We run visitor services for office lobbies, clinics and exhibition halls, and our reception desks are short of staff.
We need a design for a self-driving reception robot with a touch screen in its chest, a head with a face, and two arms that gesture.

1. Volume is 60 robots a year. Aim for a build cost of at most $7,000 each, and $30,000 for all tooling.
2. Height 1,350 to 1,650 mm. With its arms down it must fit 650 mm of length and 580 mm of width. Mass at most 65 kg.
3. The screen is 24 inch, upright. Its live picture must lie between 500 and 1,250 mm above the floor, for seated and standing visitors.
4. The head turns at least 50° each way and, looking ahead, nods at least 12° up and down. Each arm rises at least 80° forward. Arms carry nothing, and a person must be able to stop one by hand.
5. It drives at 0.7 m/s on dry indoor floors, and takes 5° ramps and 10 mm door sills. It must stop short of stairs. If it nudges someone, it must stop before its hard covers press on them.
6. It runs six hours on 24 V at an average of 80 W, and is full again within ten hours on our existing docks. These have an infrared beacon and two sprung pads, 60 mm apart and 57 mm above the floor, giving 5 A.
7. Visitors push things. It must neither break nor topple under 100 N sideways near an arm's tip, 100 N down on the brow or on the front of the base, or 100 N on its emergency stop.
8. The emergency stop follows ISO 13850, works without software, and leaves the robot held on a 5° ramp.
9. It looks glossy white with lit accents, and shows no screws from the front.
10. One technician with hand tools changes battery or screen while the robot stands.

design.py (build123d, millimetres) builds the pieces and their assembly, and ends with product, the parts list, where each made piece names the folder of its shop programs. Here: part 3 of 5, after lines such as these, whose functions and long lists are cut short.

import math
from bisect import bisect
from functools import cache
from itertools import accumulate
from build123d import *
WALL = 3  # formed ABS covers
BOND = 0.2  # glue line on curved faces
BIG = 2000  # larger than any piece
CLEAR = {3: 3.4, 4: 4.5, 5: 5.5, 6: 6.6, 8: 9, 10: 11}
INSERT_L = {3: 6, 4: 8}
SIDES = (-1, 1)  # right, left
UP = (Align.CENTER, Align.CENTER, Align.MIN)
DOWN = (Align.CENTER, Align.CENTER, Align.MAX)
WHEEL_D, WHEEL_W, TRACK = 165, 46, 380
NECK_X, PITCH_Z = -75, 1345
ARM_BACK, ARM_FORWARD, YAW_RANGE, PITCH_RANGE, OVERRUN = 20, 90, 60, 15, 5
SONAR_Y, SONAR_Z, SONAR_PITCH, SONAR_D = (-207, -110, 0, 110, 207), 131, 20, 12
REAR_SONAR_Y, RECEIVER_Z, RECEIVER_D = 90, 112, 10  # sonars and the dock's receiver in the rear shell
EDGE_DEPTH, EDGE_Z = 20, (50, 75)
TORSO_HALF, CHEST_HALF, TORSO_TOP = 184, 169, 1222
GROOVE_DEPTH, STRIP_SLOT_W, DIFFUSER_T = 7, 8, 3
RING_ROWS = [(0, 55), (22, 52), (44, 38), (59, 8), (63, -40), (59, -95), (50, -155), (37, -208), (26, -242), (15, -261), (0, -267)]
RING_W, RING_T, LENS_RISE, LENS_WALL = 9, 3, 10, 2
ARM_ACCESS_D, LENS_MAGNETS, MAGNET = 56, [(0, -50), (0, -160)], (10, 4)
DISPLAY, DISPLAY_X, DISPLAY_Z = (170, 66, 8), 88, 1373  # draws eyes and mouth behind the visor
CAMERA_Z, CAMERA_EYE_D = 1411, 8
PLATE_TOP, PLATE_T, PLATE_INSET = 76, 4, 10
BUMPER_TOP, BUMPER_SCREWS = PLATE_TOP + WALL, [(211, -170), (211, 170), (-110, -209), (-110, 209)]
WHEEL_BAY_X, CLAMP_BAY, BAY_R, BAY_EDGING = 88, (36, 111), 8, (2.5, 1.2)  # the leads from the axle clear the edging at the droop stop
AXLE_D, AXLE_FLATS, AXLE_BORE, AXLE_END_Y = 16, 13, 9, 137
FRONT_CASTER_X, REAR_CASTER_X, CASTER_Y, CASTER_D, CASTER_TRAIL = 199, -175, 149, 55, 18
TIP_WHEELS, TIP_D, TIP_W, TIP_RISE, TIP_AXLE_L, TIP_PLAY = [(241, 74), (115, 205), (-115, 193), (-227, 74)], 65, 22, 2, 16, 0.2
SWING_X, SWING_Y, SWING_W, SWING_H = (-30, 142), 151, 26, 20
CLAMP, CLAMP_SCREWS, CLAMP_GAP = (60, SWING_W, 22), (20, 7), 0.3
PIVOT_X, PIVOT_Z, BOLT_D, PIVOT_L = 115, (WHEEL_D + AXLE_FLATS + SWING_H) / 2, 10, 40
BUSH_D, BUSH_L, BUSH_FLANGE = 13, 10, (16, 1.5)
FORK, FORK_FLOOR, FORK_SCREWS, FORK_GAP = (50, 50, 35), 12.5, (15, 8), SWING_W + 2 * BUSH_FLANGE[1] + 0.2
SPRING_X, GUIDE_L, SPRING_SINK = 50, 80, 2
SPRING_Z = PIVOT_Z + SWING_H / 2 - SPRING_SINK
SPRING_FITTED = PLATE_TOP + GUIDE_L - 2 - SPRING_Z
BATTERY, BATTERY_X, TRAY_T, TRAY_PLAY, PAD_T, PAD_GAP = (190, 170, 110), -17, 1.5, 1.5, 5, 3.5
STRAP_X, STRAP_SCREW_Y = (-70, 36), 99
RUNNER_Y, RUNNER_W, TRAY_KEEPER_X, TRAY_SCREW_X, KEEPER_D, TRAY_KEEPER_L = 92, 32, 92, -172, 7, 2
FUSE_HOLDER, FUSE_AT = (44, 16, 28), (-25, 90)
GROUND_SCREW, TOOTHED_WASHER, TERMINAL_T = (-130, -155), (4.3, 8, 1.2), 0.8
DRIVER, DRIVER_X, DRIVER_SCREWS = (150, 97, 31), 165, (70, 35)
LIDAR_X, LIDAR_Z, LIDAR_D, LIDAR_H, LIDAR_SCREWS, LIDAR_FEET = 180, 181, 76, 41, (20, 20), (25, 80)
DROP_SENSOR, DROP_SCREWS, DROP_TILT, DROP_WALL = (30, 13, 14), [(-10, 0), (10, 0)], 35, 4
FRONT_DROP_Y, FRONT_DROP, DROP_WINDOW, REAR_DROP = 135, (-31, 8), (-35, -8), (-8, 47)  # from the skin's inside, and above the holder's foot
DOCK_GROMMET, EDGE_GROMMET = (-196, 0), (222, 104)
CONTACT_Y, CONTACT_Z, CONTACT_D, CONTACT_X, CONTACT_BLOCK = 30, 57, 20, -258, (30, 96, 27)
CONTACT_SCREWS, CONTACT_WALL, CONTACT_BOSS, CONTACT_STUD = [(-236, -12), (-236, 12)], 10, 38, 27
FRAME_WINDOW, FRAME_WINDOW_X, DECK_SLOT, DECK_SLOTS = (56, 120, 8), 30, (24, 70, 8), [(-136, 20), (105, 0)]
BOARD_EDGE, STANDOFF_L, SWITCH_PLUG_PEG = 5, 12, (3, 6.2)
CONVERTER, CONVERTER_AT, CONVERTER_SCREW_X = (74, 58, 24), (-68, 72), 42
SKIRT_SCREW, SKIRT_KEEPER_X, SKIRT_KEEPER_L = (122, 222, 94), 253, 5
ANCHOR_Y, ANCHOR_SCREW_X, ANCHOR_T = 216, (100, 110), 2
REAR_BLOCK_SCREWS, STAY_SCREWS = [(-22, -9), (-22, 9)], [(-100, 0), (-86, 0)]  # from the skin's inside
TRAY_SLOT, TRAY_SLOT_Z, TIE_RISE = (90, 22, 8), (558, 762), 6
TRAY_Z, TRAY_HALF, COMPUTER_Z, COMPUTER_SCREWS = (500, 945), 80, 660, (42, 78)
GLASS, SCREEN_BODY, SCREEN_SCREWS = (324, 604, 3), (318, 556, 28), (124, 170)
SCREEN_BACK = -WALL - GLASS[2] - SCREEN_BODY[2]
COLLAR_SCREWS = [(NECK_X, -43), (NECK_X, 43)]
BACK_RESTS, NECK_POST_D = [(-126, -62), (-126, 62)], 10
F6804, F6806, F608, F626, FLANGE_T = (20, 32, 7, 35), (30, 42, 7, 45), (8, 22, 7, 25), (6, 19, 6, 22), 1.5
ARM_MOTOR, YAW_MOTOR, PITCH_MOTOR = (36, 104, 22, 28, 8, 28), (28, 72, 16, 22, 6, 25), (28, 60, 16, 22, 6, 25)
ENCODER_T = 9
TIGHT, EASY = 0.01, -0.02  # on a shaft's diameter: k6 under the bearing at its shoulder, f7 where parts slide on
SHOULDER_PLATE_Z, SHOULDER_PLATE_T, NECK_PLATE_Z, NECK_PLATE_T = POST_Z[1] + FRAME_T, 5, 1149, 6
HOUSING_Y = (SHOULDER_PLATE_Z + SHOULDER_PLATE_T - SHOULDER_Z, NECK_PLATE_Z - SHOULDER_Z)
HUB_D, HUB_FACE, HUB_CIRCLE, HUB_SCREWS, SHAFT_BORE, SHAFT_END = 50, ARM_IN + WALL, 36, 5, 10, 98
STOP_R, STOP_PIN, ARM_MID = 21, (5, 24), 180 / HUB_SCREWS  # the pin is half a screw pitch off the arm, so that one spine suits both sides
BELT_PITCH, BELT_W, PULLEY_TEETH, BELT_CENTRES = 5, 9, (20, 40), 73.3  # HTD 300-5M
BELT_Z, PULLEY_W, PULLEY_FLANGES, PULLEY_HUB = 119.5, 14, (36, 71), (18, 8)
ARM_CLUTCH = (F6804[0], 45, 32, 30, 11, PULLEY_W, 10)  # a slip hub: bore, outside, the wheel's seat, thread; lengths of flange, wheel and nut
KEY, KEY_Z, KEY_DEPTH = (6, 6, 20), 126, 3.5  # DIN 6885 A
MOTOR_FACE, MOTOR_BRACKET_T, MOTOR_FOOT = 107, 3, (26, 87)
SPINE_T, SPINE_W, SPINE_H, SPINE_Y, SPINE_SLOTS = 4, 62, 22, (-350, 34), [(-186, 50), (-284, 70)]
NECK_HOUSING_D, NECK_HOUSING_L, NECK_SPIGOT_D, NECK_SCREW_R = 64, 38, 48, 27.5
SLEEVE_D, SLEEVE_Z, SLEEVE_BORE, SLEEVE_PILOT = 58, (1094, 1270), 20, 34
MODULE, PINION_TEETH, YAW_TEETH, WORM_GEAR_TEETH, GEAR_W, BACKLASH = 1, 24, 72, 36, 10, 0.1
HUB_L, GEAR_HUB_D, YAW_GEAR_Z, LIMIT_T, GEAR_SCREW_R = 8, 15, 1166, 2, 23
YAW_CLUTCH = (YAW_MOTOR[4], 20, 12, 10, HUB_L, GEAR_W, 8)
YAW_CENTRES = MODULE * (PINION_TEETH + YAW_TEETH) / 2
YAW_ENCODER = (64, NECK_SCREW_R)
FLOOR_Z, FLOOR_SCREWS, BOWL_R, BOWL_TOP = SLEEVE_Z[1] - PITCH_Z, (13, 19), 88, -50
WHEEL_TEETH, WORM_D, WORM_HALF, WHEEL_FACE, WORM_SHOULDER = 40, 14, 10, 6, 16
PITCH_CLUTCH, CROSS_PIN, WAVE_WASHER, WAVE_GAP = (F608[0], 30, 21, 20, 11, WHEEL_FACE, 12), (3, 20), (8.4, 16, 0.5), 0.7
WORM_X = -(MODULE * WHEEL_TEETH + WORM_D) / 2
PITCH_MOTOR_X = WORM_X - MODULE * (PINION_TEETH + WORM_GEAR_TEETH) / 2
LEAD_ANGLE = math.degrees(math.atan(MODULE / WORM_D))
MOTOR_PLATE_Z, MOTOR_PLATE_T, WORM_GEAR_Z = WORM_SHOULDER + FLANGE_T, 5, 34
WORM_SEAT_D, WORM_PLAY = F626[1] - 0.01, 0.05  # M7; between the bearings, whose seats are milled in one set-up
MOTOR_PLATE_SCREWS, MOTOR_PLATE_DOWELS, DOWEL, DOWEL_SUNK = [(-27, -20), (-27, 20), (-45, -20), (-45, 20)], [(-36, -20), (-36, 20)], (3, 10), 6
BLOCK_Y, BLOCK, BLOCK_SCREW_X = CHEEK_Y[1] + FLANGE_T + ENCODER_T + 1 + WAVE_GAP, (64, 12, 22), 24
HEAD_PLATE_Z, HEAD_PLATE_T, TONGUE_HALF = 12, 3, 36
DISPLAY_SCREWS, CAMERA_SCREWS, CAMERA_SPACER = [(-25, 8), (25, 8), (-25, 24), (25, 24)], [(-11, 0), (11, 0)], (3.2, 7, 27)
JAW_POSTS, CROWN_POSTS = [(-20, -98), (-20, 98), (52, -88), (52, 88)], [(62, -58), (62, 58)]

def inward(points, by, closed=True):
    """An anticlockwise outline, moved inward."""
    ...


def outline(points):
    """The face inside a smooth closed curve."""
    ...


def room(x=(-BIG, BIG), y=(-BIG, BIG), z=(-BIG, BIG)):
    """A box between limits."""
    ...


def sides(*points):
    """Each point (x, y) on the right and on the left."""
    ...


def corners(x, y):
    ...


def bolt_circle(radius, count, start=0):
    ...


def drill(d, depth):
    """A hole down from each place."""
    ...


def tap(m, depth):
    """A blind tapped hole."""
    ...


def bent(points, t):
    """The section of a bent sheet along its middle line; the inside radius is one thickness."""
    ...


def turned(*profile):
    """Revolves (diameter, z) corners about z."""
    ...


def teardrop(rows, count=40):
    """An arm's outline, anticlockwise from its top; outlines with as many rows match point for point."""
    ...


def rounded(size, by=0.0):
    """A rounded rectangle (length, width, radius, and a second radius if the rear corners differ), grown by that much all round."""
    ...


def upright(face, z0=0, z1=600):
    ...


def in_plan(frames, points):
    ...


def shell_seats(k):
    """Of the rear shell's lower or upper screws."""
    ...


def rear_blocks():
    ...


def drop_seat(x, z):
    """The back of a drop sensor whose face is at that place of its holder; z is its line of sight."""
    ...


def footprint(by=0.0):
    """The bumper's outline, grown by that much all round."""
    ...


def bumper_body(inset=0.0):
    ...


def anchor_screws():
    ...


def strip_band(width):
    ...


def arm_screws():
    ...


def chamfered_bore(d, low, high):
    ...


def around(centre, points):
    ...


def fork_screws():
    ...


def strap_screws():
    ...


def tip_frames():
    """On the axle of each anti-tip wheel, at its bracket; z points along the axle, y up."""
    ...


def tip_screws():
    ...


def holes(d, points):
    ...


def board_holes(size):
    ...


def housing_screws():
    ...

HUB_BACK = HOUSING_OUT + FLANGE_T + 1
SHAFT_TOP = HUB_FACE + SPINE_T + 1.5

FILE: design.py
def stem(bearing, end, shoulder):
    """A shaft's corners from its chamfered end up to the shoulder that the bearing lies against."""
    d, seat = bearing[0], shoulder - bearing[2] - 0.5
    return [(d - 1, end), (d + EASY, end + 0.5), (d + EASY, seat - 0.5), (d + TIGHT, seat), (d + TIGHT, shoulder)]


SHAFT_STEM = stem(F6804, SHAFT_END, HUB_BACK - 1)
SHAFT_BACK = [(23.5, HUB_BACK - 1), (23.5, HUB_BACK), (HUB_D, HUB_BACK)]
SHAFT_FRONT = [(HUB_D, HUB_FACE), (19.9, HUB_FACE), (19.9, SHAFT_TOP - 0.5), (18.9, SHAFT_TOP)]
ARM_CLIP_Z = BELT_Z - PULLEY_W / 2 - ARM_CLUTCH[6] - 0.4
SHAFT_GROOVE = (19, ARM_CLIP_Z - 1.3, ARM_CLIP_Z)  # for DIN 471 20; the slip hub's set screw takes up the end play
KEY_SEAT = Plane((0, F6804[0] / 2 - KEY_DEPTH, KEY_Z), x_dir=(0, 0, 1), z_dir=(0, 1, 0))


def clip_groove(d, low, high):
    return turned((d, low), (d + 4, low), (d + 4, high), (d, high))


def hub_screws(turn=0):
    return bolt_circle(HUB_CIRCLE / 2, HUB_SCREWS, 90 + turn)


@cache
def make_shoulder_shaft():
    with BuildPart() as shaft:
        add(turned((SHAFT_BORE, SHAFT_END), *SHAFT_STEM, *SHAFT_BACK, *SHAFT_FRONT, (SHAFT_BORE, SHAFT_TOP)))
        add(clip_groove(*SHAFT_GROOVE), mode=Mode.SUBTRACT)
        with BuildSketch(KEY_SEAT):
            SlotOverall(KEY[2], KEY[0])
        extrude(amount=KEY_DEPTH, mode=Mode.SUBTRACT)
        with Locations(*[(x, y, HUB_FACE) for x, y in hub_screws()]):
            tap(4, 10)
        with Locations((0, -STOP_R, HUB_FACE)):
            drill(STOP_PIN[0] - TIGHT, HUB_FACE - HUB_BACK)  # N7; the groove's floor and the spine shut the pin in
    return shaft.part


@cache
def make_motor_bracket():
    """Origin on the motor's face; the slots in its foot tension the belt."""
    t, low = MOTOR_BRACKET_T, HOUSING_Y[0]
    with BuildPart() as bracket:
        with BuildSketch(Plane.YZ):
            add(bent([(21, t / 2), (low + t / 2, t / 2), (low + t / 2, MOTOR_FOOT[1] - MOTOR_FACE - 9)], t))
        extrude(amount=MOTOR_FOOT[0] + 10, both=True)
        with Locations((0, 0, t)):
            drill(ARM_MOTOR[2] + 0.2, t)
            with Locations(*bolt_circle(ARM_MOTOR[3] / 2, 4, 45)):
                drill(CLEAR[3], t)
        with BuildSketch(Plane.XZ.offset(-low - t)):
            with Locations(*[(side * MOTOR_FOOT[0], MOTOR_FOOT[1] - MOTOR_FACE) for side in SIDES]):
                SlotOverall(11, CLEAR[5])
        extrude(amount=t, mode=Mode.SUBTRACT)
    return bracket.part


def spine_screws():
    return hub_screws(ARM_MID) + arm_screws()


@cache
def make_arm_spine():
    """A channel that runs nearly to the arm's tip; its web lies on the hub, and its flanges take a sideways pull."""
    t, half = SPINE_T, (SPINE_W - SPINE_T) / 2
    with BuildPart() as spine:
        with BuildSketch(Plane.XZ.offset(-SPINE_Y[1])):
            add(bent([(-half, SPINE_H), (-half, t / 2), (half, t / 2), (half, SPINE_H)], t))
        extrude(amount=SPINE_Y[1] - SPINE_Y[0], dir=(0, -1, 0))
        with BuildSketch():
            Circle(20.2 / 2)
            for y, length in SPINE_SLOTS:
                with Locations((0, y)):
                    SlotOverall(length, 20, rotation=90)
            with Locations(*spine_screws()):
                Circle(CLEAR[4] / 2)
        extrude(amount=t, mode=Mode.SUBTRACT)
    return spine.part


# ================================================================ Neck and head mechanism
@cache
def gear_face(teeth, backlash=BACKLASH):
    """Involute teeth of 20 degrees; one points along +x."""
    pitch, angle = MODULE * teeth / 2, math.radians(20)
    base, root, tip = pitch * math.cos(angle), pitch - 1.25 * MODULE, pitch + MODULE
    involute = lambda a: math.tan(a) - a
    half = lambda r: (math.pi * MODULE - 2 * backlash) / (4 * pitch) + involute(angle) - involute(math.acos(min(base / r, 1)))
    at = lambda r, a: Vector(r * math.cos(a), r * math.sin(a))
    radii, step, edges = (pitch - 0.9 * MODULE, pitch, tip), math.tau / teeth, []
    foot = half(radii[0]) + 0.18 * MODULE / root
    for k in range(teeth):
        rise, fall = ([at(r, k * step + way * half(r)) for r in radii] for way in SIDES)
        edges += [Edge.make_line(at(root, k * step - foot), rise[0]), Edge.make_three_point_arc(*rise), Edge.make_line(rise[-1], fall[-1]), Edge.make_three_point_arc(*fall[::-1]),
                  Edge.make_line(fall[0], at(root, k * step + foot)), Edge.make_line(at(root, k * step + foot), at(root, (k + 1) * step - foot))]
    return Face(Wire(edges))


def hub_gear(teeth):
    """Teeth from z = 0 up, the hub below, with a set screw along +x."""
    with BuildPart() as gear:
        extrude(gear_face(teeth), GEAR_W, (0, 0, 1))
        Cylinder(GEAR_HUB_D / 2, HUB_L, align=DOWN)
        Hole(3)
        with Locations(Plane((GEAR_HUB_D / 2, 0, -HUB_L / 2), z_dir=(1, 0, 0))):
            drill(4, GEAR_HUB_D / 2)
    return gear.part


def make_pinion():
    return hub_gear(PINION_TEETH)


def make_yaw_pinion():
    """Its slip hub grips its faces."""
    with BuildPart() as pinion:
        extrude(gear_face(PINION_TEETH), GEAR_W, (0, 0, 1))
        Hole(YAW_CLUTCH[2] / 2)
    return pinion.part


def make_worm_gear():
    return hub_gear(WORM_GEAR_TEETH)


def make_yaw_gear():
    with BuildPart() as gear:
        extrude(gear_face(YAW_TEETH), GEAR_W, (0, 0, 1))
        Hole(SLEEVE_PILOT / 2 + 0.05)
        with PolarLocations(GEAR_SCREW_R, 3):
            Hole(CLEAR[4] / 2)
    return gear.part


def make_limit_plate():
    """Its tab meets the collar's two posts just beyond the neck's range."""
    post_r = COLLAR_SCREWS[1][1]
    half = 90 - YAW_RANGE - OVERRUN - math.degrees(math.asin(NECK_POST_D / 2 / post_r))
    with BuildPart() as plate:
        with BuildSketch():
            Circle(SLEEVE_D / 2 + 1)
            Polygon((0, 0), bolt_circle(post_r + 8, 1, 180 - half)[0], bolt_circle(post_r + 8, 1, 180 + half)[0], align=None)
            fillet(vertices().group_by(Axis.X)[0], 2)
            holes(SLEEVE_PILOT + 0.3, [(0, 0)])
            holes(CLEAR[4], bolt_circle(GEAR_SCREW_R, 3))
        extrude(amount=LIMIT_T)
    return plate.part


def yaw_motor_screws():
    return around((NECK_X + YAW_CENTRES, 0), bolt_circle(YAW_MOTOR[3] / 2, 4, 45))


def make_neck_plate():
    with BuildPart() as plate:
        with BuildSketch():
            right = [(-138, -75), (-122, -110), (-122, -176), (-48, -176), (-48, -90), (-6, -25)]
            Polygon(*right, *[(x, -y) for x, y in right[::-1]], align=None)
            fillet(vertices(), 5)
            holes(NECK_SPIGOT_D + 0.2, [(NECK_X, 0)])
            holes(YAW_MOTOR[2] + 0.2, [(NECK_X + YAW_CENTRES, 0)])
            holes(CLEAR[3], yaw_motor_screws())
            holes(CLEAR[4], around((NECK_X, 0), bolt_circle(NECK_SCREW_R, 4, 45)))
            holes(CLEAR[5], housing_screws() + COLLAR_SCREWS + BACK_RESTS)
        extrude(amount=NECK_PLATE_T)
    return plate.part


NECK_POST_L = TORSO_TOP - WALL - NECK_PLATE_Z - NECK_PLATE_T


@cache
def make_neck_post():
    """Two carry the collar and stop the neck; the back cover rests on two more."""
    with BuildPart() as post:
        Cylinder(NECK_POST_D / 2, NECK_POST_L, align=UP)
        with Locations(Plane.XY.reverse()):
            tap(5, 12)
        with Locations((0, 0, NECK_POST_L)):
            tap(4, 12)
    return post.part


NECK_HOUSING_PROFILE = [(NECK_HOUSING_D, -NECK_HOUSING_L), (NECK_HOUSING_D, 0), (NECK_SPIGOT_D, 0), (NECK_SPIGOT_D, NECK_PLATE_T - 0.5), (NECK_SPIGOT_D - 1, NECK_PLATE_T)]
NECK_HOUSING_BORE = [(F6806[1] + 1, NECK_PLATE_T), (F6806[1], NECK_PLATE_T - 0.5), (F6806[1], 0.5 - NECK_HOUSING_L), (F6806[1] + 1, -NECK_HOUSING_L)]


def make_neck_housing():
    """z = 0 lies against the neck plate."""
    with BuildPart() as housing:
        add(turned(*NECK_HOUSING_PROFILE, *NECK_HOUSING_BORE))
        with Locations(*bolt_circle(NECK_SCREW_R, 4, 45)):
            tap(4, 10)
        with Locations(*[Plane((0, side * YAW_ENCODER[1], -NECK_HOUSING_L), z_dir=(0, 0, -1)) for side in SIDES]):
            tap(3, 8)
    return housing.part


UPPER_BEARING_Z = NECK_PLATE_Z + NECK_PLATE_T + FLANGE_T
LOWER_BEARING_Z = NECK_PLATE_Z - NECK_HOUSING_L - FLANGE_T
NECK_CLIP_Z = LOWER_BEARING_Z - ENCODER_T - 1 - 0.3  # with end play
SLEEVE_FLANGE_Z = YAW_GEAR_Z + GEAR_W + LIMIT_T
SLEEVE_PROFILE = [*stem(F6806, SLEEVE_Z[0], UPPER_BEARING_Z), (SLEEVE_PILOT, UPPER_BEARING_Z), (SLEEVE_PILOT, SLEEVE_FLANGE_Z), (SLEEVE_D, SLEEVE_FLANGE_Z), (SLEEVE_D, SLEEVE_Z[1])]
SLEEVE_GROOVE = (28.6, NECK_CLIP_Z - 1.6, NECK_CLIP_Z)  # for DIN 471 30
SLEEVE_RECESS = 70


def make_neck_sleeve():
    """z is the height above the floor."""
    top = SLEEVE_Z[1]
    with BuildPart() as sleeve:
        add(turned((SLEEVE_BORE, SLEEVE_Z[0]), *SLEEVE_PROFILE, (SLEEVE_PILOT + 1, top), (SLEEVE_PILOT, top - 0.5), (SLEEVE_PILOT, top - SLEEVE_RECESS), (SLEEVE_BORE, top - SLEEVE_RECESS)))
        add(clip_groove(*SLEEVE_GROOVE), mode=Mode.SUBTRACT)
        with Locations(*[(x, y, top) for x, y in corners(*FLOOR_SCREWS)]):
            tap(4, 12)
        with Locations(*[Plane((x, y, SLEEVE_FLANGE_Z), z_dir=(0, 0, -1)) for x, y in bolt_circle(GEAR_SCREW_R, 3)]):
            tap(4, 10)
    return sleeve.part

WORM_TOP, WORM_BOTTOM, WORM_LEAD = WORM_GEAR_Z + GEAR_W - 1, -WORM_SHOULDER - F626[2], math.pi * MODULE
WORM_ROOT_W = WORM_LEAD / 2 - 2.5 * MODULE * math.tan(math.radians(20)) + BACKLASH
WORM_PROFILE = [(5, WORM_BOTTOM), (6 + TIGHT / 2, WORM_BOTTOM + 0.5), (6 + TIGHT / 2, -WORM_SHOULDER), (9, -WORM_SHOULDER), (9, -WORM_HALF), (WORM_D + 2 * MODULE, -WORM_HALF), (WORM_D + 2 * MODULE, WORM_HALF),
                (9, WORM_HALF), (9, WORM_SHOULDER - WORM_PLAY), (6 + EASY, WORM_SHOULDER - WORM_PLAY), (6 + EASY, WORM_TOP - 0.5), (5, WORM_TOP)]
WORM_FLAT = (WORM_GEAR_Z - HUB_L + 1, WORM_GEAR_Z - 1, 2.5)


def make_worm():
    """Single start, right hand."""
    root, out = WORM_D / 2 - 1.25 * MODULE, WORM_D / 2 + 1.2 * MODULE
    wide = WORM_ROOT_W / 2 + (out - root) * math.tan(math.radians(20))
    section = Plane.XZ * Face(Wire.make_polygon([(root, -WORM_ROOT_W / 2), (out, -wide), (out, wide), (root, WORM_ROOT_W / 2)]))
    turn = Solid.sweep(section, Edge.make_helix(WORM_LEAD, WORM_LEAD, WORM_D / 2), is_frenet=True)
    with BuildPart() as worm:
        add(turned((0, WORM_BOTTOM), *WORM_PROFILE, (0, WORM_TOP)))
        for k in range(-4, 4):
            add(Pos(0, 0, k * WORM_LEAD) * turn, mode=Mode.SUBTRACT)
        add(room(x=(WORM_FLAT[2], 9), z=WORM_FLAT[:2]), mode=Mode.SUBTRACT)
    return worm.part


def make_worm_wheel():
    """Teeth about z = 0; the slip hub grips its faces."""
    twist = math.degrees(WHEEL_FACE * math.tan(math.radians(LEAD_ANGLE)) / (MODULE * WHEEL_TEETH / 2))
    with BuildPart() as wheel:
        add(Solid.extrude_linear_with_rotation(Pos(0, 0, -WHEEL_FACE / 2) * Rot(0, 0, -twist / 2) * gear_face(WHEEL_TEETH), (0, 0, -WHEEL_FACE / 2), (0, 0, WHEEL_FACE), twist))
        Hole(PITCH_CLUTCH[2] / 2)
    return wheel.part


PITCH_SHAFT_HALF = BLOCK_Y + BLOCK[1]
PITCH_SHAFT_PROFILE = [(7, -PITCH_SHAFT_HALF), (8 + EASY, 0.5 - PITCH_SHAFT_HALF), (8 + EASY, PITCH_SHAFT_HALF - 0.5), (7, PITCH_SHAFT_HALF)]
PITCH_PINS = (-BLOCK_Y - BLOCK[1] / 2, -(WHEEL_FACE + PITCH_CLUTCH[4]) / 2, BLOCK_Y + BLOCK[1] / 2)


def make_pitch_shaft():
    with BuildPart() as shaft:
        add(turned((0, -PITCH_SHAFT_HALF), *PITCH_SHAFT_PROFILE, (0, PITCH_SHAFT_HALF)))
        with Locations(*[Plane.XZ * Pos(0, z) for z in PITCH_PINS]):
            Hole(CROSS_PIN[0] / 2)
    return shaft.part


@cache
def make_pitch_block():
    """Origin on the pitch axis; the head plate lies on its top."""
    with BuildPart() as block:
        with Locations((0, 0, HEAD_PLATE_Z)):
            Box(*BLOCK, align=DOWN)
            drill(CROSS_PIN[0], BLOCK[2])
            with Locations((-BLOCK_SCREW_X, 0), (BLOCK_SCREW_X, 0)):
                tap(4, 10)
        with Locations(Plane.XZ):
            add(chamfered_bore(F608[0], -BLOCK[1] / 2, BLOCK[1] / 2), mode=Mode.SUBTRACT)
    return block.part


def make_motor_plate():
    """Holds the pitch motor and the worm's upper bearing, which two dowels set in line with the lower one."""
    with BuildPart() as plate:
        with BuildSketch():
            right = [(PITCH_MOTOR_X - 17, -13), (-50, -26), (-20, -26), (-20, -16), (-13.5, -9)]
            Polygon(*right, *[(x, -y) for x, y in right[::-1]], align=None)
            fillet(vertices(), 2)
            holes(DOWEL[0], MOTOR_PLATE_DOWELS)
            holes(PITCH_MOTOR[2] + 0.2, [(PITCH_MOTOR_X, 0)])
            holes(CLEAR[3], MOTOR_PLATE_SCREWS + around((PITCH_MOTOR_X, 0), bolt_circle(PITCH_MOTOR[3] / 2, 4, 45)))
        extrude(amount=MOTOR_PLATE_T)
        with Locations(*level([(WORM_X, 0)], 0, -Z)):
            CounterSinkHole(WORM_SEAT_D / 2, WORM_SEAT_D / 2 + 0.5, counter_sink_angle=90)
    return plate.part


def block_screws():
    return corners(BLOCK_SCREW_X, BLOCK_Y + BLOCK[1] / 2)


def make_head_plate():
    """Its tongue is bent up to carry the face display and the camera."""
    t, low = HEAD_PLATE_T, HEAD_PLATE_Z
    with BuildPart() as plate:
        with BuildSketch(Plane.XY.offset(low)):
            right = [(42, -BLOCK_Y), (-34, -BLOCK_Y), (-34, -106), (10, -106), (63, -96), (68, -46), (DISPLAY_X - 10, -TONGUE_HALF)]
            Polygon(*right, *[(x, -y) for x, y in right[::-1]], align=None)
            fillet([v for v in vertices() if v.X < 70], 4)
            holes(CLEAR[4], JAW_POSTS + block_screws())
            with Locations(*around((6, 0), CROWN_POSTS)):
                SlotCenterToCenter(12, 8, mode=Mode.SUBTRACT)
        extrude(amount=t)
        with BuildSketch(Plane.XZ):
            add(bent([(DISPLAY_X - 10, low + t / 2), (DISPLAY_X - t / 2, low + t / 2), (DISPLAY_X - t / 2, CAMERA_Z - PITCH_Z + 8)], t))
        extrude(amount=TONGUE_HALF, both=True)
        for z, screws in ((DISPLAY_Z, DISPLAY_SCREWS), (CAMERA_Z, CAMERA_SCREWS)):
            with Locations(facing_front(DISPLAY_X, z - PITCH_Z)), Locations(*screws):
                drill(CLEAR[3], t)
    return plate.part


# ================================================================ Standard parts
NUTS = {4: (7, 3.2, 5), 5: (8, 4.7, 6.2), 6: (10, 5.2, 7), 8: (13, 6.8, 9.2), 10: (16, 8.4, 11.4)}  # across flats, height, height with nylon ring
WASHERS = {5: (5.3, 10, 1), 6: (6.4, 12, 1.6), 10: (10.5, 20, 2)}
KEYS = {3: 2, 4: 2.5, 5: 3, 6: 4, 8: 5}


def socket(size, top, depth):
    with BuildSketch(Plane.XY.offset(top)) as hexagon:
        RegularPolygon(size / 2, 6, major_radius=False)
    extrude(hexagon.sketch, -depth, mode=Mode.SUBTRACT)


def shank(m, length):
    tip = min(0.12 * m, 0.6)
    return (0, -length), (m - 2 * tip, -length), (m, tip - length), (m, 0)


@cache
def make_cap_screw(m, length):
    """ISO 4762."""
    head = {3: 5.5, 4: 7, 5: 8.5, 6: 10, 8: 13}[m]
    with BuildPart() as screw:
        add(turned(*shank(m, length), (head, 0), (head, 0.9 * m), (0.9 * head, m), (0, m)))
        socket({3: 2.5, 4: 3, 5: 4, 6: 5, 8: 6}[m], m, 0.55 * m)
    return screw.part


@cache
def make_button_screw(m, length):
    """ISO 7380."""
    head, high = 1.9 * m, 0.55 * m
    with BuildPart() as screw:
        add(turned(*shank(m, length), (head, 0), (head, 0.15 * high), (0.9 * head, 0.4 * high), (0.8 * m, high), (0, high)))
        socket(KEYS[m], high, 0.6 * high)
    return screw.part


@cache
def make_flange_screw():
    """ISO 7380-2, M4 x 10."""
    with BuildPart() as screw:
        add(make_button_screw(4, 10))
        Cylinder(4.7, 0.8, align=UP)
    return screw.part


@cache
def make_set_screw(m, length):
    """ISO 4026."""
    with BuildPart() as screw:
        add(turned(*shank(m, length), (0, 0)))
        socket(m / 2, 0, 0.39 * length)
    return screw.part


@cache
def make_nut(m, nylon=True):
    """ISO 10511, or ISO 4032."""
    flats, high, ring = NUTS[m]
    with BuildPart() as nut:
        with BuildSketch():
            RegularPolygon(flats / 2, 6, major_radius=False)
        extrude(amount=high)
        if nylon:
            Cylinder(0.46 * flats, ring, align=UP)
        Hole(m / 2)
    return nut.part


@cache
def tube(bore, outside, length):
    return turned((bore, 0), (outside, 0), (outside, length), (bore, length))


def make_washer(m):
    """ISO 7089."""
    return tube(*WASHERS[m])


@cache
def make_insert(m):
    return turned((m, 0), (m + 1, 0), (m + 1, -INSERT_L[m]), (m, -INSERT_L[m]))


@cache
def make_stud():
    """Self-clinching, M4 x 10."""
    return turned((0, 0), (4, 0), (4, 9.5), (3.1, 10), (0, 10))


@cache
def make_pin(d, length, lead):
    """ISO 8734, ISO 8750 or ISO 2338."""
    return turned((0, 0), (d - 2 * lead, 0), (d, lead), (d, length - lead), (d - 2 * lead, length), (0, length))


@cache
def make_key():
    """DIN 6885 A."""
    with BuildPart() as key:
        with BuildSketch():
            SlotOverall(KEY[2] - 0.2, KEY[0])
        extrude(amount=KEY[1])
    return key.part


@cache
def make_circlip(groove, outside, t):
    """DIN 471."""
    with BuildPart() as clip:
        add(tube(groove, outside, t))
        add(room(x=(-1.5, 1.5), y=(-BIG, 0)), mode=Mode.SUBTRACT)
    return clip.part


@cache
def make_shoulder_screw(length):
    """ISO 7379; z = 0 is its shoulder."""
    with BuildPart() as bolt:
        add(turned(*shank(8, 13), (BOLT_D - 0.04, 0), (BOLT_D - 0.04, length), (16, length), (16, length + 7), (0, length + 7)))
        socket(5, length + 7, 4.2)
    return bolt.part


@cache
def make_keeper(length):
    """DIN 923, M5; z = 0 is its shoulder."""
    with BuildPart() as keeper:
        add(turned(*shank(5, 7), (KEEPER_D, 0), (KEEPER_D, length), (11, length), (11, length + 2.7), (0, length + 2.7)))
        with Locations((0, 0, length + 2.7)):
            Box(11, 1.2, 1.3, align=DOWN, mode=Mode.SUBTRACT)
    return keeper.part


@cache
def make_pivot_bush():
    """ISO 2795, flanged; z = 0 is the flange's underside."""
    (flange, t), d = BUSH_FLANGE, BUSH_D + 0.04
    return turned((BOLT_D, t - BUSH_L), (d - 0.8, t - BUSH_L), (d, t - BUSH_L + 0.4), (d, 0), (flange, 0), (flange, t), (BOLT_D, t))


@cache
def make_grommet():
    """For a 12 mm hole in the chassis plate."""
    return turned((8, -2), (11, -2), (13.5, -0.5), (13.5, 0), (12, 0), (12, PLATE_T), (16, PLATE_T), (16, PLATE_T + 1.5), (8, PLATE_T + 1.5))


@cache
def make_outer_ring(size):
    """A flanged ball bearing; z = 0 is the flange's underside."""
    bore, outside, width, flange = size
    inside = bore + 4.6
    return turned((inside, FLANGE_T - width), (outside - 0.6, FLANGE_T - width), (outside, FLANGE_T - width + 0.3), (outside, 0), (flange, 0), (flange, FLANGE_T), (inside, FLANGE_T))


@cache
def make_inner_ring(size):
    bore, _, width, _ = size
    return turned((bore, FLANGE_T - width), (bore + 4.5, FLANGE_T - width), (bore + 4.5, FLANGE_T), (bore, FLANGE_T))


# ================================================================ Bought units
@cache
def make_gearmotor(size):
    """z = 0 is its face."""
    d, length, pilot, circle, shaft, _ = size
    with BuildPart() as motor:
        add(turned((shaft + 0.1, 2), (pilot, 2), (pilot, 0), (d, 0), (d, -0.42 * length), (d - 1, -0.42 * length), (d - 1, 12 - length), (d - 3, 12 - length), (d - 3, -length), (0, -length), (0, -10), (shaft + 0.1, -10)))
        with Locations(*bolt_circle(circle / 2, 4, 45)):
            drill(3, 7)
    return motor.part


@cache
def make_motor_shaft(size):
    with BuildPart() as shaft:
        add(turned((0, -10), (size[4], -10), (size[4], size[5] - 0.5), (size[4] - 1, size[5]), (0, size[5])))
        add(room(x=(size[4] / 2 - 0.5, 9), z=(5, BIG)), mode=Mode.SUBTRACT)
    return shaft.part


@cache
def make_encoder(size, bearing):
    """z = 0 lies on the housing; its recess centres it on the bearing's flange."""
    pilot, bore = bearing[3] + 0.04, bearing[0] + 5
    with BuildPart() as case:
        add(turned((pilot + 0.6, 0), (size[0], 0), (size[0], ENCODER_T), (bore, ENCODER_T), (bore, FLANGE_T + 1), (pilot, FLANGE_T + 1), (pilot, 0.3)))
        with Locations((0, -size[1]), (0, size[1])):
            Hole(1.8)
    return case.part


def make_encoder_ring(bearing):
    return tube(bearing[0], bearing[0] + 4, ENCODER_T + 1)


def pulley_radius(teeth):
    return teeth * BELT_PITCH / math.tau - 0.57


def pulley_rim(k):
    """Teeth and flanges about z = 0."""
    r = pulley_radius(PULLEY_TEETH[k])
    with BuildPart() as rim:
        with BuildSketch():
            Circle(r)
            with PolarLocations(r - 0.6, PULLEY_TEETH[k]):
                Circle(1.5, mode=Mode.SUBTRACT)
        extrude(amount=PULLEY_W / 2, both=True)
        with Locations((0, 0, -PULLEY_W / 2), (0, 0, PULLEY_W / 2 - 1.5)):
            Cylinder(PULLEY_FLANGES[k] / 2, 1.5, align=UP)
    return rim.part


def flatted_bore(d):
    """For a motor's shaft, with the flat toward +x."""
    return Solid.make_cylinder(d / 2, 60, Plane((0, 0, -30))) - room(x=(d / 2 - 0.48, d))


@cache
def make_motor_pulley():
    """Its hub faces away from the motor, with a set screw along +x."""
    d, length = PULLEY_HUB
    with BuildPart() as pulley:
        add(pulley_rim(0))
        Cylinder(d / 2, PULLEY_W / 2 + length, align=UP)
        add(flatted_bore(ARM_MOTOR[4]), mode=Mode.SUBTRACT)
        with Locations(Plane((d / 2, 0, (PULLEY_W + length) / 2), z_dir=(1, 0, 0))):
            drill(4, d / 2)
    return pulley.part


@cache
def make_shoulder_pulley():
    with BuildPart() as pulley:
        add(pulley_rim(1))
        Hole(ARM_CLUTCH[2] / 2)
    return pulley.part


@cache
def make_belt():
    """Round the large pulley at the origin and the small one on -x."""
    def loop(more):
        small, large = (pulley_radius(teeth) + more for teeth in PULLEY_TEETH)
        s = (large - small) / BELT_CENTRES
        touch = lambda x, r, side: Vector(x - r * s, side * r * math.sqrt(1 - s * s))
        a, b, c, d = touch(0, large, -1), touch(0, large, 1), touch(-BELT_CENTRES, small, 1), touch(-BELT_CENTRES, small, -1)
        return Face(Wire([Edge.make_three_point_arc(a, (large, 0), b), Edge.make_line(b, c), Edge.make_three_point_arc(c, (-BELT_CENTRES - small, 0), d), Edge.make_line(d, a)]))
    with BuildPart() as belt:
        with BuildSketch():
            add(loop(1.7))
            add(loop(0.02), mode=Mode.SUBTRACT)
        extrude(amount=BELT_W / 2, both=True)
    return belt.part


@cache
def make_hub_stator():
    """Origin in the wheel's middle, z outward."""
    end = AXLE_END_Y - TRACK / 2
    with BuildPart() as stator:
        add(turned((AXLE_BORE, end), (AXLE_D, end), (AXLE_D, -14), (112, -14), (112, 14), (0, 14), (0, -14), (AXLE_BORE, -14)))
        add([room(y=(side * AXLE_FLATS / 2, side * 9), z=(end, -WHEEL_W / 2 - 2)) for side in SIDES], mode=Mode.SUBTRACT)
    return stator.part


@cache
def make_hub_wheel():
    half = WHEEL_W / 2
    with BuildPart() as wheel:
        Cylinder(WHEEL_D / 2, WHEEL_W)
        fillet(wheel.edges().filter_by(GeomType.CIRCLE), 11)
        add([turned((44, side * half), (120, side * half), (114, side * (half - 4)), (48, side * (half - 4))) for side in SIDES], mode=Mode.SUBTRACT)
        add(turned((0, -half), (AXLE_D + 0.1, -half), (AXLE_D + 0.1, -14.1), (113, -14.1), (113, 14.1), (0, 14.1)), mode=Mode.SUBTRACT)
    return wheel.part


CASTER_H = PLATE_TOP - PLATE_T


@cache
def make_caster_stem():
    """The three parts of a caster have their origin on the floor, under its stem."""
    h = CASTER_H
    return turned((0, h - 9), (16, h - 9), (16, h - 6.1), (10, h - 6.1), (10, h - 3), (34, h - 3), (34, h), (10, h), (10, h + 21.5), (9, h + 22), (0, h + 22))


@cache
def make_caster_fork():
    h, r = CASTER_H, CASTER_D / 2
    with BuildPart() as fork:
        with Locations((0, 0, h - 6)):
            add(tube(10.1, 38, 2.9))
        for side in SIDES:
            with BuildSketch(Plane.XZ.offset(side * 12)):
                Polygon((-13, h - 5), (-CASTER_TRAIL - 8, r - 3), (-CASTER_TRAIL, r - 8), (-CASTER_TRAIL + 8, r - 3), (13, h - 12), (13, h - 5), align=None)
            extrude(amount=1, both=True)
        with Locations(Plane.XZ * Pos(-CASTER_TRAIL, r)):
            Cylinder(3, 28)
    return fork.part


@cache
def make_caster_wheel():
    with BuildPart() as wheel:
        with Locations(Plane.XZ * Pos(-CASTER_TRAIL, CASTER_D / 2)):
            Cylinder(CASTER_D / 2, 21.6)
            fillet(wheel.edges().filter_by(GeomType.CIRCLE), 5)
            Hole(3.05)
    return wheel.part


@cache
def make_tip_wheel():
    """z = 0 is its bracket; the axle's head lies in its recessed hub."""
    with BuildPart() as wheel:
        add(turned((BOLT_D + 0.1, TIP_PLAY), (TIP_D, TIP_PLAY), (TIP_D, TIP_PLAY + TIP_W), (TIP_D - 16, TIP_PLAY + TIP_W), (TIP_D - 20, TIP_AXLE_L - TIP_PLAY), (BOLT_D + 0.1, TIP_AXLE_L - TIP_PLAY)))
        fillet(wheel.edges().filter_by(GeomType.CIRCLE).group_by(SortBy.RADIUS)[-1], 2)
    return wheel.part


def case(size, radius=2, flange=None, screws=(), m=4, tapped=False):
    """A bought unit's case, standing on z = 0, with a flange (length, width, thickness) and its screw holes."""
    with BuildPart() as unit:
        with BuildSketch():
            RectangleRounded(*size[:2], radius)
        extrude(amount=size[2])
        if flange:
            Box(*flange, align=UP)
        if screws:
            with Locations(*[Plane((x, y, 0), z_dir=(0, 0, -1)) for x, y in screws]):
                drill(m if tapped else CLEAR[m], flange[2] if flange else 8)
    return unit.part


def make_battery():
    return case(BATTERY, 5)


@cache
def make_coupling(size):
    """Plug and socket, mated."""
    return case(size, 1)


def make_battery_pad():
    """Drawn free; the strap squeezes it by 30%."""
    return case((24, 150, PAD_T))


def make_wheel_driver():
    return case((DRIVER[0] - 22, *DRIVER[1:]), flange=(*DRIVER[:2], 3), screws=corners(*DRIVER_SCREWS))


def make_converter():
    return case(CONVERTER, 4, (2 * CONVERTER_SCREW_X + 10, 24, 3), [(-CONVERTER_SCREW_X, 0), (CONVERTER_SCREW_X, 0)])


def make_host_computer():
    return case((102, 144, 30), 4, (102, 168, 2), corners(*COMPUTER_SCREWS))


def make_navigation_computer():
    return case((102, 144, 26), 4, (102, 168, 6), corners(*COMPUTER_SCREWS), tapped=True)


def make_lidar():
    with BuildPart() as lidar:
        add(turned((0, 0), (LIDAR_D, 0), (LIDAR_D, 20), (LIDAR_D - 4, 21), (LIDAR_D - 4, LIDAR_H - 3), (LIDAR_D - 10, LIDAR_H), (0, LIDAR_H)))
        with Locations(*[Plane((x, y, 0), z_dir=(0, 0, -1)) for x, y in corners(*LIDAR_SCREWS)]):
            drill(3, 6)
    return lidar.part


@cache
def make_drop_sensor():
    return case(DROP_SENSOR, screws=DROP_SCREWS, m=3, tapped=True)


def make_contact_edge():
    with BuildPart() as edge:
        add(upright(footprint(EDGE_DEPTH), *EDGE_Z))
        fillet(edge.edges().group_by(Axis.Z)[0] + edge.edges().group_by(Axis.Z)[-1], 8)
        split(bisect_by=Plane.YZ)
        add(bumper_body(-BOND / 2), mode=Mode.SUBTRACT)
    return edge.part


def make_dock_receiver():
    """z = 0 is the shell's outside."""
    with BuildPart() as receiver:
        with Locations((0, 0, -WALL - BOND)):
            Box(30, 16, 9, align=DOWN)
        Cylinder(RECEIVER_D / 2 + 0.15, 4, align=DOWN)
    return receiver.part


@cache
def make_sonar():
    """z = 0 is the skirt's outside."""
    with BuildPart() as sonar:
        with Locations((0, 0, -WALL - 0.6)):
            Box(18, 42, 9, align=DOWN)
        with Locations(*[(0, side * SONAR_PITCH / 2, -0.5) for side in SIDES]):
            Cylinder(SONAR_D / 2 + 0.15, 4, align=DOWN)
            drill(SONAR_D - 3, 1)
    return sonar.part


def make_screen():
    """On the screen's plane; the glass lies behind the chest panel's lip."""
    with BuildPart() as screen:
        with Locations((0, 0, SCREEN_BACK)):
            add(case(SCREEN_BODY, 4, screws=corners(*SCREEN_SCREWS), tapped=True))
        with Locations((0, 0, -WALL - GLASS[2])):
            add(case((*GLASS[:2], GLASS[2] - BOND), 4))
    return screen.part


def make_microphone_array():
    return case((118, 20, 9))


def make_depth_camera():
    with BuildPart() as camera:
        add(case((140, 36, 26), 6))
        with Locations((-40, 0, 26), (0, 0, 26), (40, 0, 26)):
            drill(11, 1)
    return camera.part


@cache
def make_speaker():
    with BuildPart() as speaker:
        add(case((52, 52, 24), 5))
        add(turned((0, 24), (44, 24), (16, 17), (0, 19)), mode=Mode.SUBTRACT)
    return speaker.part


def make_fan():
    with BuildPart() as fan:
        add(case((60, 60, 15), 4))
        add(tube(26, 57, 15), mode=Mode.SUBTRACT)
        with PolarLocations(20.5, 7), Locations(Pos(0, 0, 7.5) * Rot(35, 0, 0)):
            Box(17, 13, 1)
        with Locations(*corners(25, 25)):
            Hole(CLEAR[4] / 2)
    return fan.part


def make_stop_button():
    """z = 0 is the cover's outside."""
    return turned((0, -36), (19, -36), (19, -16), (22, -16), (22, 0), (29, 0), (29, 7), (20, 9), (20, 15), (40, 16), (40, 22), (32, 27), (0, 28))


def make_release_button():
    return turned((0, -30), (14, -30), (14, -12), (16, -12), (16, 0), (19, 0), (19, 2), (13, 2), (13, 3), (0, 3))


def make_main_switch():
    return turned((0, -18), (17, -18), (17, -12), (20, -12), (20, 0), (23, 0), (23, 2), (17, 2), (14, 5), (0, 5))


def make_charge_socket():
    return turned((0, -14), (12, -14), (12, -10), (16, -10), (16, 0), (19, 0), (19, 2), (16, 2), (16, 8), (13, 8), (13, 1), (0, 1))


@cache
def make_panel_nut(m):
    with BuildPart() as nut:
        with BuildSketch():
            RegularPolygon(0.6 * m, 6, major_radius=False)
            Circle(m / 2, mode=Mode.SUBTRACT)
        extrude(amount=3)
    return nut.part


def make_face_display():
    with BuildPart() as display:
        add(case(DISPLAY))
        with Locations(*level(DISPLAY_SCREWS, 0, -Z)):
            drill(3, 6)
    return display.part


def make_face_camera():
    with BuildPart() as camera:
        add(case((32, 24, 9), screws=CAMERA_SCREWS, m=3, tapped=True))
        with Locations((0, 0, 9)):
            Cylinder(7, 20, align=UP)
    return camera.part


@cache
def make_flank_light():
    """Drawn in x and z of the robot, about its middle plane."""
    with BuildPart() as strip:
        extrude(strip_band(STRIP_SLOT_W - 2), 1, (0, 0, 1), both=True)
    return strip.part


@cache
def make_arm_light():
    with BuildPart() as strip:
        with BuildSketch():
            add(outline(inward(teardrop(RING_ROWS), 1)))
            add(outline(inward(teardrop(RING_ROWS), RING_W)), mode=Mode.SUBTRACT)
        extrude(amount=2)
    return strip.part


def hub_blank(size):
    """A slip hub's flange with its lining, the wheel's seat about z = 0, and the thread."""
    bore, outside, seat, screw, flange, width, nut = size
    half, seat = width / 2, seat - 0.05
    return turned((bore, -half - flange), (outside, -half - flange), (outside, -half), (seat, -half), (seat, half - 0.3), (screw, half - 0.3), (screw, half + nut), (bore, half + nut))


def flange_middle(size):
    return -(size[4] + size[5]) / 2


def make_slip_hub():
    """With a hole for the cross pin, along y."""
    with BuildPart() as hub:
        add(hub_blank(PITCH_CLUTCH))
        with Locations(Plane.XZ * Pos(0, flange_middle(PITCH_CLUTCH))):
            Hole(CROSS_PIN[0] / 2)
    return hub.part


@cache
def make_arm_slip_hub():
    """With a keyway, and a set screw over it, toward +x."""
    with BuildPart() as hub:
        add(hub_blank(ARM_CLUTCH))
        add(room(x=(0, KEY_SEAT.origin.Y + KEY[1] + 0.3), y=(-KEY[0] / 2 - 0.01, KEY[0] / 2 + 0.01)), mode=Mode.SUBTRACT)
        with Locations(radial(Pos(), ARM_CLUTCH[1] / 2, flange_middle(ARM_CLUTCH))):
            drill(4, ARM_CLUTCH[1] / 2)
    return hub.part


def make_yaw_slip_hub():
    """With a flat in its bore, and a set screw, toward +x."""
    with BuildPart() as hub:
        add(hub_blank((0, *YAW_CLUTCH[1:])))
        add(flatted_bore(YAW_CLUTCH[0]), mode=Mode.SUBTRACT)
        with Locations(radial(Pos(), YAW_CLUTCH[1] / 2, flange_middle(YAW_CLUTCH))):
            drill(4, YAW_CLUTCH[1] / 2)
    return hub.part


@cache
def make_slip_nut(size):
    """A slip hub's second lining, disc spring and adjusting nut."""
    _, outside, _, screw, _, width, nut = size
    half = width / 2
    return turned((screw, half), (outside, half), (outside, half + nut / 2), (outside - 4, half + nut / 2 + 1), (outside - 4, half + nut), (screw, half + nut))


@cache
def make_magnet():
    with BuildPart() as magnet:
        Cylinder(MAGNET[0] / 2, MAGNET[1], align=UP)
    return magnet.part


@cache
def make_screw_cover():
    """Hides an M4 button head; z = 0 is the face that it is glued to."""
    return turned((8, 0), (10, 0), (10, 2.6), (9, 3.1), (0, 3.1), (0, 2.4), (8, 2.4))


@cache
def edge_strip(size, t):
    """Lines a slot in a sheet whose underside is z = 0."""
    with BuildPart() as strip:
        for grow, low, high in ((0.7, -1, 0), (0, 0, t), (2, t, t + 1)):
            add(upright(rounded(size, grow), low, high))
        add(upright(rounded(size, -1.2), -1, t + 1), mode=Mode.SUBTRACT)
    return strip.part


def make_deck_edging():
    return edge_strip(DECK_SLOT, PLATE_T)


@cache
def make_bay_edging():
    """On the chassis plate's edge, which runs along x with the plate at -y."""
    (lip, t), half = BAY_EDGING, CLAMP_BAY[0] - BAY_R
    with BuildPart() as strip:
        add(room(x=(-half, half), y=(-lip, t), z=(-t, PLATE_T + t)))
        fillet(strip.edges().filter_by(Axis.X).group_by(Axis.Y)[-1], t)
        add(room(y=(-BIG, 0), z=(0, PLATE_T)), mode=Mode.SUBTRACT)
    return strip.part


def make_tray_edging():
    return edge_strip(TRAY_SLOT, 2)


@cache
def make_ring_terminal(m):
    """For a screw or stud; its barrel points along x, and ends four diameters out."""
    with BuildPart() as terminal:
        with BuildSketch():
            Circle(m)
            Rectangle(4 * m, 4, align=(Align.MIN, Align.CENTER))
            Circle(m / 2 + 0.15, mode=Mode.SUBTRACT)
        extrude(amount=TERMINAL_T)
        with BuildSketch(Plane.YZ.offset(4 * m)):
            with Locations((0, 2.5)):
                Circle(2.2)
        extrude(amount=-8)
    return terminal.part


@cache
def make_cable_tie():
    """On its adhesive mount, round a 6 mm cable that runs along y."""
    with BuildPart() as tie:
        Box(19, 19, 2.5, align=UP)
        with Locations(Pos(0, 0, TIE_RISE) * Rot(90, 0, 0)):
            Cylinder(4.2, 3.6)
            Cylinder(3, 3.6, mode=Mode.SUBTRACT)
    return tie.part


# ================================================================ Assembly: each copy's place, body, joins and step
X, Y, Z = Vector(1, 0, 0), Vector(0, 1, 0), Vector(0, 0, 1)
FLIP = Rot(180, 0, 0)
PLACES, BODIES, JOINS, ORDER = {}, {"base": []}, [], []
HANDS = {-1: "right", 1: "left"}
# Every screw and plain nut in a metal thread gets medium threadlocker, except those of the covers.


def place(name, spots, body):
    """Copies of a piece at those spots; gives their names."""
    spots = [spot.location if isinstance(spot, Plane) else spot for spot in (spots if isinstance(spots, list) else [spots])]
    names = [f"{name}-{len(PLACES.get(name, [])) + k + 1}" for k in range(len(spots))]
    PLACES.setdefault(name, []).extend(spots)
    BODIES.setdefault(body, []).extend(names)
    return names


def outward(spot):
    return spot.z_dir if isinstance(spot, Plane) else Plane(spot).z_dir


def level(points, z, way=Z):
    return [Plane((x, y, z), z_dir=way) for x, y in points]


def within(frame, points, z, flip=False):
    return [frame * Pos(x, y, z) * (FLIP if flip else Pos()) for x, y in points]


class Bench:
    """Steps of assembly: those of the robot itself, or of a group that is built aside."""

    def __init__(self, name=None, body="base"):
        self.name, self.body, self.steps = name, body, [] if name else ORDER

    def step(self, copies, way, travel, **more):
        self.steps.append({"put": copies, "from": [round(c, 4) for c in way.normalized()], "travel": travel, **more})

    def put(self, name, spots, way, travel, body=None, on=None, by="glue"):
        """Way None brings each copy along its own z; on names what it is joined to."""
        copies = place(name, spots, body or self.body)
        batches = {}
        for copy, spot in zip(copies, PLACES[name][-len(copies):]):
            batches.setdefault(tuple(round(c, 4) for c in (way or outward(spot))), []).append(copy)
        for direction, batch in batches.items():
            self.step(batch, Vector(direction), travel)
        if on:
            JOINS.extend([copy, other, by] for copy, other in zip(copies, on if isinstance(on, list) else [on] * len(copies)))
        return copies if isinstance(spots, list) else copies[0]

    def unit(self, parts, way, travel):
        """The parts (name, spot, body) of one bought unit."""
        copies = [place(name, spot, body or self.body)[0] for name, spot, body in parts]
        self.step(copies, way, travel)
        return copies

    def screws(self, kind, m, length, spots, body=None):
        return self.put(f"{kind} screw M{m}x{length}", spots, None, length + 4, body)

    def nuts(self, m, spots, body=None):
        return self.put(f"Lock nut M{m}", spots, None, 20, body)

    def inserts(self, m, spots, on):
        return self.put(f"Insert M{m}", spots, None, 12, on=on, by="press")

    def bearing(self, size, spot, turning, body=None, way=None, travel=12):
        return self.unit([(f"Bearing {size} outer", spot, body), (f"Bearing {size} inner", spot, turning)], way or outward(spot), travel)

    def board(self, name, size, spot, on):
        """z = 0 of the spot is the far face of the sheet that carries the board."""
        self.put("Standoff", within(spot, board_holes(size), 0), -outward(spot), STANDOFF_L + 4, on=on, by="press")
        self.put(name, spot * Pos(0, 0, STANDOFF_L), None, 20)
        self.screws("Button", 3, 6, within(spot, board_holes(size), STANDOFF_L + 1.6))

    def take(self, group, way, travel, **more):
        ORDER.append({"group": group.name, "steps": group.steps})
        self.step([f"@{group.name}"], way, travel, **more)

    def lead_in(self, group, *moves):
        """The moves run from the group's place outward."""
        ORDER.append({"group": group.name, "steps": group.steps})
        self.steps.append({"put": [f"@{group.name}"], "path": [list(move) for move in moves]})


PLATE_UNDER, LUG_AT = PLATE_TOP - PLATE_T, CONTACT_WALL + WASHERS[6][2] + NUTS[6][1]
CASTERS = {f"{end} {HANDS[side]}": (x, side * CASTER_Y) for end, x in (("front", FRONT_CASTER_X), ("rear", REAR_CASTER_X)) for side in SIDES}


def side_frame(x, z, side, y=0):
    """z points outward on that side of the robot, y up."""
    return Plane((x, side * y, z), x_dir=X * -side, z_dir=Y * side).location


def fit_wheel(robot, side):
    hand, out = HANDS[side], Y * side
    bench = Bench(f"{hand} wheel unit", f"{hand} swing arm")
    arm = bench.put("Swing arm", Pos(0, side * SWING_Y, PIVOT_Z), Z, 10)
    bench.put("Pivot bush", [Plane((PIVOT_X, side * SWING_Y + way * SWING_W / 2, PIVOT_Z), z_dir=Y * way) for way in SIDES], None, 15, on=arm, by="press")
    spot = side_frame(0, WHEEL_D / 2, side, TRACK / 2)
    bench.unit([("Hub motor stator", spot, None), ("Hub motor wheel", spot, f"{hand} wheel")], -Z, 20)
    bench.put("Axle clamp", Pos(0, side * SWING_Y, PIVOT_Z - SWING_H / 2 - CLAMP_GAP) * FLIP, -Z, 30)
    bench.screws("Cap", 6, 35, level(around((0, side * SWING_Y), corners(*CLAMP_SCREWS)), PIVOT_Z + SWING_H / 2))
    robot.take(bench, Z, 100)
    robot.put("Pivot bolt", side_frame(PIVOT_X, PIVOT_Z, side, SWING_Y - FORK_GAP / 2), out, PIVOT_L + 20)
    post = [(SPRING_X, side * SWING_Y)]
    robot.put("Wheel spring", level(post, SPRING_Z), Z, 50)
    robot.put("Washer M10", level(post, SPRING_Z + SPRING_FITTED), Z, 10)
    robot.put("Guide bolt", level(post, PLATE_TOP), Z, GUIDE_L + 20)
    robot.put("Nut M8", level(post, PLATE_UNDER, -Z), None, 20)


def fit_contacts(robot):
    bench = Bench("contact block")
    block = bench.put("Contact block", Pos(CONTACT_X, 0, PLATE_UNDER), Z, 10)
    bench.inserts(4, level(CONTACT_SCREWS, PLATE_UNDER), block)
    robot.take(bench, -Z, 40)
    robot.screws("Button", 4, 10, level(CONTACT_SCREWS, PLATE_TOP))
    robot.put("Charging contact", level(sides((CONTACT_X, CONTACT_Y)), CONTACT_Z, -X), -X, 45)
    for name, along in (("Washer M6", CONTACT_WALL), ("Nut M6", CONTACT_WALL + WASHERS[6][2]), ("Ring terminal M6", LUG_AT), ("Lock nut M6", LUG_AT + TERMINAL_T)):
        robot.put(name, [on_stud(side, along) for side in SIDES], X, 25)


def on_stud(side, along):
    """On a charging contact's stud; x points to that side."""
    return Plane((CONTACT_X + along, side * CONTACT_Y, CONTACT_Z), x_dir=Y * side, z_dir=X)


def fit_drop_sensor(bench, holder, face):
    seat = holder * drop_seat(*face).location
    bench.put("Drop sensor", seat, Plane(seat).y_dir, 25)
    bench.screws("Button", 3, 10, within(seat, DROP_SCREWS, -DROP_WALL, True))


def fit_shell_support(onto, name, side, frame, seat, screws, z):
    """A block or stay for the rear shell, screwed on from that height."""
    bench = Bench(f"{name.lower()}, {HANDS[side]}")
    piece = bench.put(name, frame, Z, 10)
    bench.inserts(4, within(frame, screws, 0, True) + [seat.offset(-WALL - BOND / 2)], piece)
    if name == "Rear skirt block":
        fit_drop_sensor(bench, frame, REAR_DROP)
    onto.take(bench, Z, 40)
    onto.screws("Button", 4, 12, level(in_plan([frame], screws), z, -Z))


def fit_tip_wheels(robot):
    for k, frame in enumerate(tip_frames(), 1):
        bench = Bench(f"anti-tip unit {k}")
        bench.put("Tip bracket", frame, None, 10)
        bench.put("Tip wheel", frame, None, 10, f"anti-tip wheel {k}")
        bench.put("Tip axle", frame, None, 40)
        bench.put("Nut M8", frame * Pos(0, 0, -PLATE_T) * FLIP, None, 15)
        robot.take(bench, -Z, 70)
    robot.screws("Button", 6, 8, level(tip_screws(), PLATE_UNDER - PLATE_T, -Z))

def fit_running_gear(robot):
    plate = robot.put("Chassis plate", Pos(0, 0, PLATE_UNDER), Z, 20)
    for side in SIDES:
        robot.put("Bay edging", Pos(0, side * CLAMP_BAY[1], PLATE_UNDER) * Rot(0, 0, 90 - 90 * side), Y * side, 10, on=plate)
    fit_tip_wheels(robot)
    robot.put("Grommet", level([DOCK_GROMMET, EDGE_GROMMET], PLATE_UNDER), Z, 12)
    bumper = robot.put("Bumper", Pos(), Z, 60)
    robot.screws("Button", 4, 8, level(BUMPER_SCREWS, BUMPER_TOP))
    robot.put("Skirt keeper", Pos(SKIRT_KEEPER_X, 0, BUMPER_TOP), Z, 12)
    robot.put("Contact edge", Pos(), X, 300, on=bumper)
    for side, frame, seat in zip(SIDES, rear_blocks(), shell_seats(0)):
        fit_shell_support(robot, "Rear skirt block", side, frame, seat, REAR_BLOCK_SCREWS, PLATE_UNDER)
    for name, (x, y) in CASTERS.items():
        spot = Pos(x, y, 0)
        robot.unit([("Caster stem", spot, None), ("Caster fork", spot, f"{name} fork"), ("Caster wheel", spot, f"{name} roller")], -Z, 60)
        robot.nuts(10, Pos(x, y, PLATE_TOP))
    robot.put("Pivot fork", [Pos(PIVOT_X, side * SWING_Y, PLATE_TOP) * Rot(0, 0, 90 - 90 * side) for side in SIDES], Z, 20)
    robot.screws("Cap", 5, 12, level(fork_screws(), PLATE_UNDER, -Z))
    for side in SIDES:
        fit_wheel(robot, side)
    robot.put("Skirt anchor", [Pos(SKIRT_SCREW[0], side * ANCHOR_Y, BUMPER_TOP) for side in SIDES], Z, 40)
    robot.screws("Button", 4, 10, level(anchor_screws(), BUMPER_TOP + ANCHOR_T))
    fit_contacts(robot)


def fit_battery(robot):
    """With the rear shell off, it is changed on the standing robot."""
    bench, top = Bench("battery"), PLATE_TOP + TRAY_T
    tray = bench.put("Battery tray", Pos(BATTERY_X, 0, PLATE_TOP), Z, 10)
    bench.put("Stud", level(strap_screws(), PLATE_TOP), -Z, 14, on=tray, by="press")
    bench.put("Battery", Pos(BATTERY_X, 0, top), Z, 40)
    bench.put("Fuse holder", fuse_seat(), None, 20, on=tray)
    for end, x in zip(("rear", "front"), STRAP_X):
        aside = Bench(f"{end} strap")
        strap = aside.put("Battery strap", Pos(x, 0, top), Z, 10)
        aside.put("Battery pad", Pos(x, 0, top + BATTERY[2] + PAD_GAP - PAD_T), -Z, 120, on=strap)
        bench.take(aside, Z, 130)
    bench.nuts(4, level(strap_screws(), top + TRAY_T))
    robot.lead_in(bench, (-16, 0, 0), (0, 0, 14), (-400, 0, 0))
    robot.screws("Button", 4, 6, level(sides((TRAY_SCREW_X, RUNNER_Y)), top))


def fuse_seat():
    """On the tray's rear flange, just under the battery's plus lead."""
    return Plane((BATTERY_X - BATTERY[0] / 2 - TRAY_PLAY - TRAY_T, *FUSE_AT), x_dir=Y, z_dir=-X)
